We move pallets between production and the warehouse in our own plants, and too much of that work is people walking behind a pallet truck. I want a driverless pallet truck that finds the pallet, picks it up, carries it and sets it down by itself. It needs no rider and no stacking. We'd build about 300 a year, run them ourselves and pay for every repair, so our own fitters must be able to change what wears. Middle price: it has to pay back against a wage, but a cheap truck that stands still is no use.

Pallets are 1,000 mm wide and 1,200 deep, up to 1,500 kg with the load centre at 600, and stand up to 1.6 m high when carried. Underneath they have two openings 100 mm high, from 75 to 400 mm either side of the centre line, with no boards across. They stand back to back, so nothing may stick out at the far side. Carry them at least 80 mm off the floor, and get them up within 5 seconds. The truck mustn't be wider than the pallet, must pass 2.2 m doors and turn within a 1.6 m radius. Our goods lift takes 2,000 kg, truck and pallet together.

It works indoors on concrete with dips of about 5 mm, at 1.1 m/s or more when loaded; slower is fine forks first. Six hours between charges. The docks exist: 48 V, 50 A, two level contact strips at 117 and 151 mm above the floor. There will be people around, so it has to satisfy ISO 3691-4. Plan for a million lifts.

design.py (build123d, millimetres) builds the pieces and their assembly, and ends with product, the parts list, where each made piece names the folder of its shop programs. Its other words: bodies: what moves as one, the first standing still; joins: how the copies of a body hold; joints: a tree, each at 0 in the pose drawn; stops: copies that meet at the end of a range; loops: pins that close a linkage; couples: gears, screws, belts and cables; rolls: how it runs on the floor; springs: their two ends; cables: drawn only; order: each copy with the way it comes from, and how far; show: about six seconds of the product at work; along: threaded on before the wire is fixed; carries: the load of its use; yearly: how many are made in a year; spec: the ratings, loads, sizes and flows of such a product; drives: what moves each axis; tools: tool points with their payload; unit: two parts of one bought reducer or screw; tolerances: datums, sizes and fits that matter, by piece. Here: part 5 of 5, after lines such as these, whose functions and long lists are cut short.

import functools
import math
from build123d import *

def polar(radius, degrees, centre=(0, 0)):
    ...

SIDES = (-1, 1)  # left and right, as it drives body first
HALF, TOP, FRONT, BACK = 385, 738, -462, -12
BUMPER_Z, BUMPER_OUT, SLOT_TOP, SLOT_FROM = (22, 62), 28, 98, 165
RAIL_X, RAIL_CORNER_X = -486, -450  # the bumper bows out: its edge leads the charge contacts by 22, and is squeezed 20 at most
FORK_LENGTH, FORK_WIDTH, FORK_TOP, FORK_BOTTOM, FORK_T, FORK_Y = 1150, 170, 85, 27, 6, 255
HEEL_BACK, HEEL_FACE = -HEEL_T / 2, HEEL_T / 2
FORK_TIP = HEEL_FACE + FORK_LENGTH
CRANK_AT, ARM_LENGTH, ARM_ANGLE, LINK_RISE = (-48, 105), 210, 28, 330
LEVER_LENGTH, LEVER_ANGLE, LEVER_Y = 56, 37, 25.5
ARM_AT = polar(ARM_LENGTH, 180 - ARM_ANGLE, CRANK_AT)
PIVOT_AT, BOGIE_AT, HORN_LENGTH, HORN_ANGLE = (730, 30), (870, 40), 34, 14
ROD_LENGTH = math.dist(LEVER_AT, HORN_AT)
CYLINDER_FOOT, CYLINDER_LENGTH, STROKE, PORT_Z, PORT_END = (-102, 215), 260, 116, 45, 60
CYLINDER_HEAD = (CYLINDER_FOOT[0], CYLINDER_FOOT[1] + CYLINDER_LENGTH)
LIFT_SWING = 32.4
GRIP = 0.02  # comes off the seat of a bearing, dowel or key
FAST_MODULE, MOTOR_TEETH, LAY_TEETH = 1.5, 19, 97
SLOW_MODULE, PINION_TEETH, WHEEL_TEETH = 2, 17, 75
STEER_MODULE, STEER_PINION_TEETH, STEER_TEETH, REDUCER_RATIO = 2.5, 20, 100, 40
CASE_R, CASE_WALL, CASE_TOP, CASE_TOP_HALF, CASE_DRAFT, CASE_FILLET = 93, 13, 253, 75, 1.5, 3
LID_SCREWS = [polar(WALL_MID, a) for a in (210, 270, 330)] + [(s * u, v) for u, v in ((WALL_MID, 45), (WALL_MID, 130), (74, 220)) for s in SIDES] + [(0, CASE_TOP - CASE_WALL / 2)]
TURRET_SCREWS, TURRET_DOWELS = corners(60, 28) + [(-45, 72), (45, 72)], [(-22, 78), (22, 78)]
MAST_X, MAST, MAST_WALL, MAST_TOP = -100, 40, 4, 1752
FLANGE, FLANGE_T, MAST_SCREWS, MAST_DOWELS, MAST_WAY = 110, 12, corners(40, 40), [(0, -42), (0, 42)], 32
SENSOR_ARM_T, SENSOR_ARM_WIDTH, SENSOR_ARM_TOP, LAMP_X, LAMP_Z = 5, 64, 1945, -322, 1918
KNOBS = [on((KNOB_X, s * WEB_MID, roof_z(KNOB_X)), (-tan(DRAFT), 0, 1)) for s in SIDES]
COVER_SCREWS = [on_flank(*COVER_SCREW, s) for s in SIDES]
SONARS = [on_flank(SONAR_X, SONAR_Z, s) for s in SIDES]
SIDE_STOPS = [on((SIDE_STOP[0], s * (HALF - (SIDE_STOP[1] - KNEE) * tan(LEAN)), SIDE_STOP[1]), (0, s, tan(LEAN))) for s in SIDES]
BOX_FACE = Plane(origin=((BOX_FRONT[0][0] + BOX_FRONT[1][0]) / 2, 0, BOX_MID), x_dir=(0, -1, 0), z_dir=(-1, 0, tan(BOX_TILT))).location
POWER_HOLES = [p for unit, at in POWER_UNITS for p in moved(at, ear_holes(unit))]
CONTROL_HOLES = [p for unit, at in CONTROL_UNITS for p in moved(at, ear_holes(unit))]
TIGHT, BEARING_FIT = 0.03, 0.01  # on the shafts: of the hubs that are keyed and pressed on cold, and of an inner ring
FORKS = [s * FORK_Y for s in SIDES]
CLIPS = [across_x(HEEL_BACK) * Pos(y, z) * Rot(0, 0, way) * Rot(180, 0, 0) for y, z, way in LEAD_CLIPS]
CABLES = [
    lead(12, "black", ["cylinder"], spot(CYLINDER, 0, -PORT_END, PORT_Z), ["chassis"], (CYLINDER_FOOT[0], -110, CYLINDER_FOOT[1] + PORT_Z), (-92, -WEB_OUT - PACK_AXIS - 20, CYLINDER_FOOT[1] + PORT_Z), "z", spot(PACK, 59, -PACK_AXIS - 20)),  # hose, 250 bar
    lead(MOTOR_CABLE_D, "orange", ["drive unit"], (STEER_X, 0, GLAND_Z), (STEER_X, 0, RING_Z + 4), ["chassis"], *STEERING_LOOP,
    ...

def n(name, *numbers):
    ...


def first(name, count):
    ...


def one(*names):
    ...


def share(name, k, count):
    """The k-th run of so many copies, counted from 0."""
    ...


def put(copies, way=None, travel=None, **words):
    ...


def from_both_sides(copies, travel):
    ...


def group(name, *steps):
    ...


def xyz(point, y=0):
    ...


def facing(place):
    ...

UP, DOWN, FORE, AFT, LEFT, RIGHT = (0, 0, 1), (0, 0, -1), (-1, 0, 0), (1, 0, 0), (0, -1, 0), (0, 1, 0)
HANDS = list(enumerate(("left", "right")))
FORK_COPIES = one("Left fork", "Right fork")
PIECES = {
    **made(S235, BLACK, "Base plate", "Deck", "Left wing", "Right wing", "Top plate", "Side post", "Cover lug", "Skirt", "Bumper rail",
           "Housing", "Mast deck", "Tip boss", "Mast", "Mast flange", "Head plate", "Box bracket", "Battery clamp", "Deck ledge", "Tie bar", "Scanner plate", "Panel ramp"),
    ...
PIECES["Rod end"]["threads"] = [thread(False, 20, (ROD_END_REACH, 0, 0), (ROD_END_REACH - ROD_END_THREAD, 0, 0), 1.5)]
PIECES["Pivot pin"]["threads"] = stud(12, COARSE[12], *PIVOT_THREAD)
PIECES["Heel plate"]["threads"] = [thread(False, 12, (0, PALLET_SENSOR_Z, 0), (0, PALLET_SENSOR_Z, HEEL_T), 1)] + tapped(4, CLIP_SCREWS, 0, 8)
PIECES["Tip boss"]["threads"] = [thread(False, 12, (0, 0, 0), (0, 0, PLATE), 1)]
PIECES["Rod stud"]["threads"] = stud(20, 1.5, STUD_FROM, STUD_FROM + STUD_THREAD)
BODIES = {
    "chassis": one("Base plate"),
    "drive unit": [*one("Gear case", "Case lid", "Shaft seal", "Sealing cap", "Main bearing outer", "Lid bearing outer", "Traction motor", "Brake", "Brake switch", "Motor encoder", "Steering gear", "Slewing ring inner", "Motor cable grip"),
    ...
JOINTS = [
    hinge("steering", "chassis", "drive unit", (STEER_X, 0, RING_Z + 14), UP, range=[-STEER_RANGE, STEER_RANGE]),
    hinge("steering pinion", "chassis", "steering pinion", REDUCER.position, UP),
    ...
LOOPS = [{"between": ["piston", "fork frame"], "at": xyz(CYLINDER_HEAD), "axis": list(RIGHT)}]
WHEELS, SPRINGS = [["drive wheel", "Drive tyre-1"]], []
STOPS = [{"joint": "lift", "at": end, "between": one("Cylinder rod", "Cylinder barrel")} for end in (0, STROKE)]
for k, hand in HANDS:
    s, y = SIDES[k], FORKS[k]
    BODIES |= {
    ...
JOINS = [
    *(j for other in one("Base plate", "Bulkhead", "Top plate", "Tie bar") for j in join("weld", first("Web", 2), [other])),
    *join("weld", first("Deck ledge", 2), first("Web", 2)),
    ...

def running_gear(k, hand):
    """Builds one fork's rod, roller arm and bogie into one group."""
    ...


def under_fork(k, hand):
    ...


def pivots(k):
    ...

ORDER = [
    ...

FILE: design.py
    group("drive unit", put(one("Gear case")), put(first("Lid dowel", 2), RIGHT, 30), put(first("Turret dowel", 2), UP, 30),
          put(["@wheel shaft"], RIGHT, 150), put(one("Shaft seal"), LEFT, 60), put(["@layshaft"], RIGHT, 80), put(one("Wheel gear"), RIGHT, 50),  # the case is warmed to 90 C, so that the outer rings slide in
          put(["Lay bearing outer-2", "Lay bearing inner-2"], RIGHT, 25), put(one("Lid bearing outer", "Lid bearing inner"), RIGHT, 25),  # each with its shaft's far end on the anvil
          put(one("Sealing cap"), LEFT, 20), put(one("Case lid"), RIGHT, 30), put(first("Lid screw", len(LID_SCREWS)), RIGHT, 35),
          put(n("Wheel key", 1), DOWN, 20), put(n("Wheel key", 2), UP, 20), put(["@wheel"], LEFT, 200), put(one("Wheel washer"), LEFT, 30), put(one("Wheel screw with thread lock"), LEFT, 50),
          put(["@traction motor"], LEFT, 130), put(first("Motor screw", 4), LEFT, 130),
          put(one("Steering gear"), UP, 30), put(first("Turret screw", 6), UP, 50), put(one("Motor cable grip"), UP, 30), put(one("Stop dog"), UP, 30), put(first("Dog screw", 2), UP, 40),
          put(one("Slewing ring inner", "Slewing ring outer"), UP, 30), put(first("Inner ring screw", 8), UP, 50)),

    *(group(f"{hand} scanner", put(n("Safety scanner", k + 1) + n("Scanner window", k + 1)), put(n("Scanner plate", k + 1), UP, 20), put(share("Scanner screw", k, 4), UP, 20)) for k, hand in HANDS),
    put(first("Levelling pad", 6), UP, 20), *(put([f"@{hand} scanner"], UP, 130) for k, hand in HANDS), put(first("Levelling screw with thread lock", 6), UP, 30),
    *(put([f"Caster {part}-{k}" for part in ("plate", "spring", "slider", "fork", "wheel")], DOWN, 170) for k in (1, 2)), put(first("Caster screw", 8), UP, 30),

    *(step for k, hand in HANDS for step in running_gear(k, hand)),
    group("crank", put(one("Crank tube")), *from_both_sides(first("Lift arm", 2), 200), *from_both_sides(n("Crank lever", 2, 3), 120), *from_both_sides(n("Crank lever", 1, 4), 80),
          *from_both_sides(first("Crank bush", 2), 40), *from_both_sides(n("Link bush", 1, 4), 20)),
    *(group(f"{hand} nose", put(n("Fork nose", k + 1)), put(n("Tip boss", k + 1), FORE, 20)) for k, hand in HANDS),
    group("fork frame", put(one("Heel plate")), put(one("Cross beam"), FORE, 30), *from_both_sides(first("Cheek", 2), 30), put(first("Cylinder rib", 2) + first("Link rib", 2), FORE, 130),
          put(FORK_COPIES, AFT, 30), put(first("Root doubler", 4), DOWN, 60), *(put([f"@{hand} nose"], AFT, 160) for k, hand in HANDS),
          *(put(n("Wiring panel", k + 1), (0, -s, 0), 20) for k, s in enumerate(SIDES)),
          put(first("Panel ramp", 2), AFT, 170), put(first("Lead clip", len(CLIPS)), FORE, 20), put(first("Clip screw", len(CLIPS)), FORE, 20),
          put(one("Pallet sensor") + first("Tip sensor", 2), AFT, 70), put(n("Sensor nut", 4, 5, 6), FORE, 50), put(n("Sensor plug", 4, 5, 6), FORE, 15),
          put(["@crank"], FORE, 120), put(one("Crank shaft"), RIGHT, 700), *from_both_sides(first("End washer", 2), 20), *from_both_sides(first("End screw with thread lock", 2), 40),
          *(step for k, hand in HANDS for step in under_fork(k, hand))),
    put(one("Cylinder barrel", "Cylinder rod"), AFT, 130), put(n("Cylinder pin", 1), RIGHT, 100), *from_both_sides(n("Cylinder circlip", 1, 2), 15),
    put(["@fork frame"], AFT, 300), put(n("Cylinder pin", 2), RIGHT, 100), *from_both_sides(n("Cylinder circlip", 3, 4), 15),
    *(group(f"{hand} link", put(n("Guide link", k + 1)), put(n("Link bush", 3 * k + 2, 3 * k + 3), (0, SIDES[k], 0), 20)) for k, hand in HANDS),
    *(step for k, hand in HANDS for step in (put([f"@{hand} link"], path=[xyz(polar(140, 180 - ARM_ANGLE)), [-300, 0, 0]]), *pivots(k))),
    put(["@steering drive"], UP, 320), put(first("Reducer screw", 4), UP, 230),
    put(["@drive unit"], DOWN, 450), put(first("Outer ring screw", 8), UP, 40),
    put(n("Proximity switch", 2, 3), LEFT, 30), put(n("Sensor nut", 2, 3), LEFT, 50), put(n("Sensor plug", 2, 3), LEFT, 15),

    *from_both_sides(first("Web grommet", 2), 20), put(one("Charge lead grommet", "Motor cable gland"), LEFT, 20), put(one("Motor cable splitter"), LEFT, 20),
    put(first("Wing grommet", 2), UP, 20), put(first("Cable clamp", 2), RIGHT, 20), put(first("Clamp screw", 2), RIGHT, 30),
    group("power pack", put(one("Pump block")), put(one("Pump motor"), UP, 20), put(first("Pack screw", 4), UP, 190), put(one("Oil tank"), DOWN, 20), put(n("Pack screw", 5, 6, 7, 8), DOWN, 170)),
    put(["@power pack"], path=[[0, 0, 10], [0, -250, 0]]), put(first("Pump screw", 4), LEFT, 150),
    group("power plate", put(one("Power plate")), put(one("Traction driver", "Steering driver", "Main fuse", "Precharge relay", "Charge diode") + first("Contactor", 2), LEFT, 20), put(first("Power unit screw", len(POWER_HOLES)), LEFT, 70)),
    put(["@power plate"], LEFT, 250), put(first("Plate screw", 4), LEFT, 80),
    group("control plate", put(one("Control plate")), put(one("Computer", "Safety controller") + first("Board standoff", 4), FORE, 20), put(first("Control unit screw", len(CONTROL_HOLES)), FORE, 70),
          put(one("IO board"), FORE, 20), put(first("Board screw", 4), FORE, 20)),
    put(["@control plate"], path=[[-60, 0, 0], [0, 0, 320]]), put(n("Plate screw", 5, 6, 7, 8), FORE, 80),
    put(one("Converter", "Brake relay"), UP, 330), put(first("Converter screw", 2) + first("Relay screw", 2), UP, 60),
    put(one("Mast plug frame"), FORE, 60), put(first("Plug frame screw", 2), FORE, 30),
    put(one("Battery"), UP, 580), put(first("Battery screw", 2), UP, 30), put(one("Battery clamp"), RIGHT, 200), put(n("Battery screw", 3, 4), RIGHT, 30),
    put(one("Charge block") + first("Charge contact", 2), FORE, 30), put(first("Charge block screw", 2), FORE, 40), put(one("Contact edge"), FORE, 500),
    *(put(n("Ultrasonic sensor", k + 1), facing(place), 30) for k, place in enumerate(SONARS)),

    group("mast deck", put(one("Mast deck")), put(one("Isolator", "Isolator knob"), DOWN, 50), put(one("Radio router") + first("Deck grommet", 2), UP, 50), put(n("Panel nut", 4), UP, 50),
          put(first("Router screw", 2), DOWN, 50)),
    put(["@mast deck"], UP, 80), put(first("Mast deck screw", 4), UP, 20),

    group("box front", put(one("Box front")), put(first("Box nut", 4), FORE, 15), put(one("Display"), [-v for v in facing(BOX_FACE)], 20), put(first("Display screw", 4), facing(BOX_FACE), 20),
          put(["Guarded emergency stop-1", "Stop button-3"], facing(BOX_FACE), 50), put(n("Panel nut", 5), [-v for v in facing(BOX_FACE)], 45),
          put(one("Antenna base", "Antenna whip"), DOWN, 30), put(one("Short antenna", "Buzzer", "Box grommet"), DOWN, 40), put(["Signal lamp-1", "Box grommet-2"], UP, 30),
          put([*n("Fitting nut", 1, 2), "Panel nut-6"], UP, 35), put(n("Fitting nut", 3), DOWN, 25)),
    group("obstacle lidar", put(one("Sensor block")), put(one("Obstacle lidar", "Obstacle lidar neck", "Obstacle lidar window"), DOWN, 20), put(first("Obstacle lidar screw", 4), UP, 50)),
    group("sensor arm", put(one("Sensor arm")), put(first("Arm nut", 2), UP, 15), put(one("Warning lamp"), FORE, 25), put(n("Fitting nut", 4), AFT, 20),
          put(["@obstacle lidar"], LEFT, 90), put(first("Block screw", 4), UP, 20)),
    group("mast", put(one("Mast")), put(one("Mast flange"), DOWN, 20), put(one("Head plate"), UP, 20), put(one("Box bracket"), FORE, 20),
          put(one("Lidar foot", "Navigation lidar", "Lidar window"), UP, 20), put(first("Lidar screw", 4), DOWN, 30), put(["@sensor arm"], UP, 200), put(first("Arm screw", 2), DOWN, 30)),
    put(["@mast"], UP, 50), put(first("Mast screw", 4), UP, 35),
    put(one("Box back"), FORE, 20), put(first("Bracket screw", 4), FORE, 20), put(["@box front"], FORE, 150), put(first("Box screw", 4), AFT, 20), put(first("Cable strap", 2), in_place="tied"),
    group("housing", put(one("Housing")), put(one("Back panel"), AFT, 40), put(one("Pallet camera"), AFT, 30), put(first("Camera screw", 2), FORE, 20),
          put(one("Key switch"), UP, 50), put(n("Panel nut", 3), DOWN, 50),
          *(step for k, place in enumerate(SIDE_STOPS, 1) for step in (put(n("Emergency stop", k) + n("Stop button", k), facing(place), 50), put(n("Panel nut", k), [-v for v in facing(place)], 50)))),
    put(["@housing"], path=[[200, 0, 0], [0, 0, 700]]), put(n("Housing screw", 1, 2), LEFT, 20), put(n("Housing screw", 3, 4), RIGHT, 20), put(n("Housing screw", 5, 6), UP, 20),
    put(one("Cover"), FORE, 350), put(first("Cover knob", 2), facing(KNOBS[0]), 30),
    *(put(n(name, k), facing(place), 20) for k, place in enumerate(COVER_SCREWS, 1) for name in ("Cover sleeve", "Cover screw")),
]

PAYLOAD, LOAD_CENTRE = 1500, 600


def lifted(share_of_swing):
    """The cylinder's stroke and the level bogies for so much of the lift arms' swing."""
    swing = LIFT_SWING * share_of_swing
    crank = polar(ARM_LENGTH, swing - ARM_ANGLE, ARM_AT)
    stroke = math.dist([head + now - rest for head, now, rest in zip(CYLINDER_HEAD, crank, CRANK_AT)], CYLINDER_FOOT) - CYLINDER_LENGTH
    lever = polar(LEVER_LENGTH, 270 - LEVER_ANGLE + swing, CRANK_AT)
    span, bearing = math.dist(lever, PIVOT_AT), math.atan2(lever[1] - PIVOT_AT[1], PIVOT_AT[0] - lever[0])
    horn = 180 - math.degrees(bearing + math.acos((span ** 2 + HORN_LENGTH ** 2 - ROD_LENGTH ** 2) / (2 * span * HORN_LENGTH)))
    return {"lift": round(stroke, 2), **{f"{hand} bogie": round(horn - 90 - HORN_ANGLE, 2) for k, hand in HANDS}}

product = {
    "name": "Autonomous pallet truck robot",
    "yearly": 300,
    "pieces": PIECES,
    "bodies": BODIES,
    "joins": JOINS,
    "joints": JOINTS,
    "loops": LOOPS,
    "couples": [
        {"follows": "layshaft", "drive": "drive wheel", "ratio": -WHEEL_TEETH / PINION_TEETH, "between": one("Layshaft", "Wheel gear")},
        {"follows": "traction rotor", "drive": "layshaft", "ratio": -LAY_TEETH / MOTOR_TEETH, "between": one("Motor pinion", "Lay gear")},
        {"follows": "steering pinion", "drive": "steering", "ratio": -STEER_TEETH / STEER_PINION_TEETH, "between": one("Steering pinion", "Steering gear")},
        {"follows": "steering rotor", "drive": "steering pinion", "ratio": REDUCER_RATIO, "between": one("Reducer input", "Reducer output"), "unit": True},
    ],
    "stops": STOPS,
    "springs": SPRINGS,
    "rolls": {"along": list(AFT), "wheels": WHEELS, "driven_by": "drive wheel"},
    "drives": [
        {"joint": "drive wheel", "by": one("Traction motor", "Traction rotor"), "rated": 128, "peak": 320, "speed": 640, "brake": True},
        {"joint": "steering", "by": one("Steering servo", "Steering rotor"), "rated": 225, "peak": 540, "speed": 90},
        {"joint": "lift", "by": one("Cylinder barrel", "Cylinder rod"), "rated": 21000, "peak": 22600, "speed": 33, "brake": True},
    ],
    "tools": [{"on": copy, "at": [HEEL_FACE + LOAD_CENTRE, y, FORK_TOP], "payload_kg": PAYLOAD / 2} for copy, y in zip(FORK_COPIES, FORKS)],
    "carries": [{"on": FORK_COPIES, "newtons": round(9.81 * PAYLOAD)}],
    "tolerances": {
        "Gear case": {"features": [{"at": [-x, CASE_TOP - 5, y], "d": 8 - GRIP, "position": 0.02} for x, y in TURRET_DOWELS]},
        "Steering gear": {"features": [{"at": [x, y, 5], "d": 8 + TIGHT, "position": 0.02} for x, y in TURRET_DOWELS]},
        "Top plate": {"features": [{"at": [MAST_X + x, y, 5], "d": 8 - GRIP, "position": 0.02} for x, y in MAST_DOWELS]},
        "Mast flange": {"features": [{"at": [x, y, 5], "d": 8 + TIGHT, "position": 0.02} for x, y in MAST_DOWELS]},
    },
    "cables": CABLES,
    "order": ORDER,
    "show": [
        {"move": {"drive wheel": 400}, "seconds": 1.4},
        *({"move": lifted(k / 5), "seconds": 0.3, "steady": True} for k in range(1, 6)),
        {"move": {"drive wheel": 0}, "seconds": 1.4},
        {"move": {"steering": 90}, "seconds": 0.6},
        {"move": {"steering": 0}, "seconds": 0.6},
        *({"move": lifted(k / 5), "seconds": 0.24, "steady": True} for k in range(4, -1, -1)),
    ],
    "spec": {"grams": 390000, "size": [FORK_TIP - RAIL_X + BUMPER_OUT, 2 * (HALF + BUMPER_OUT), SENSOR_ARM_TOP], "volts": 48, "watts": 330, "run_hours": 6},
}
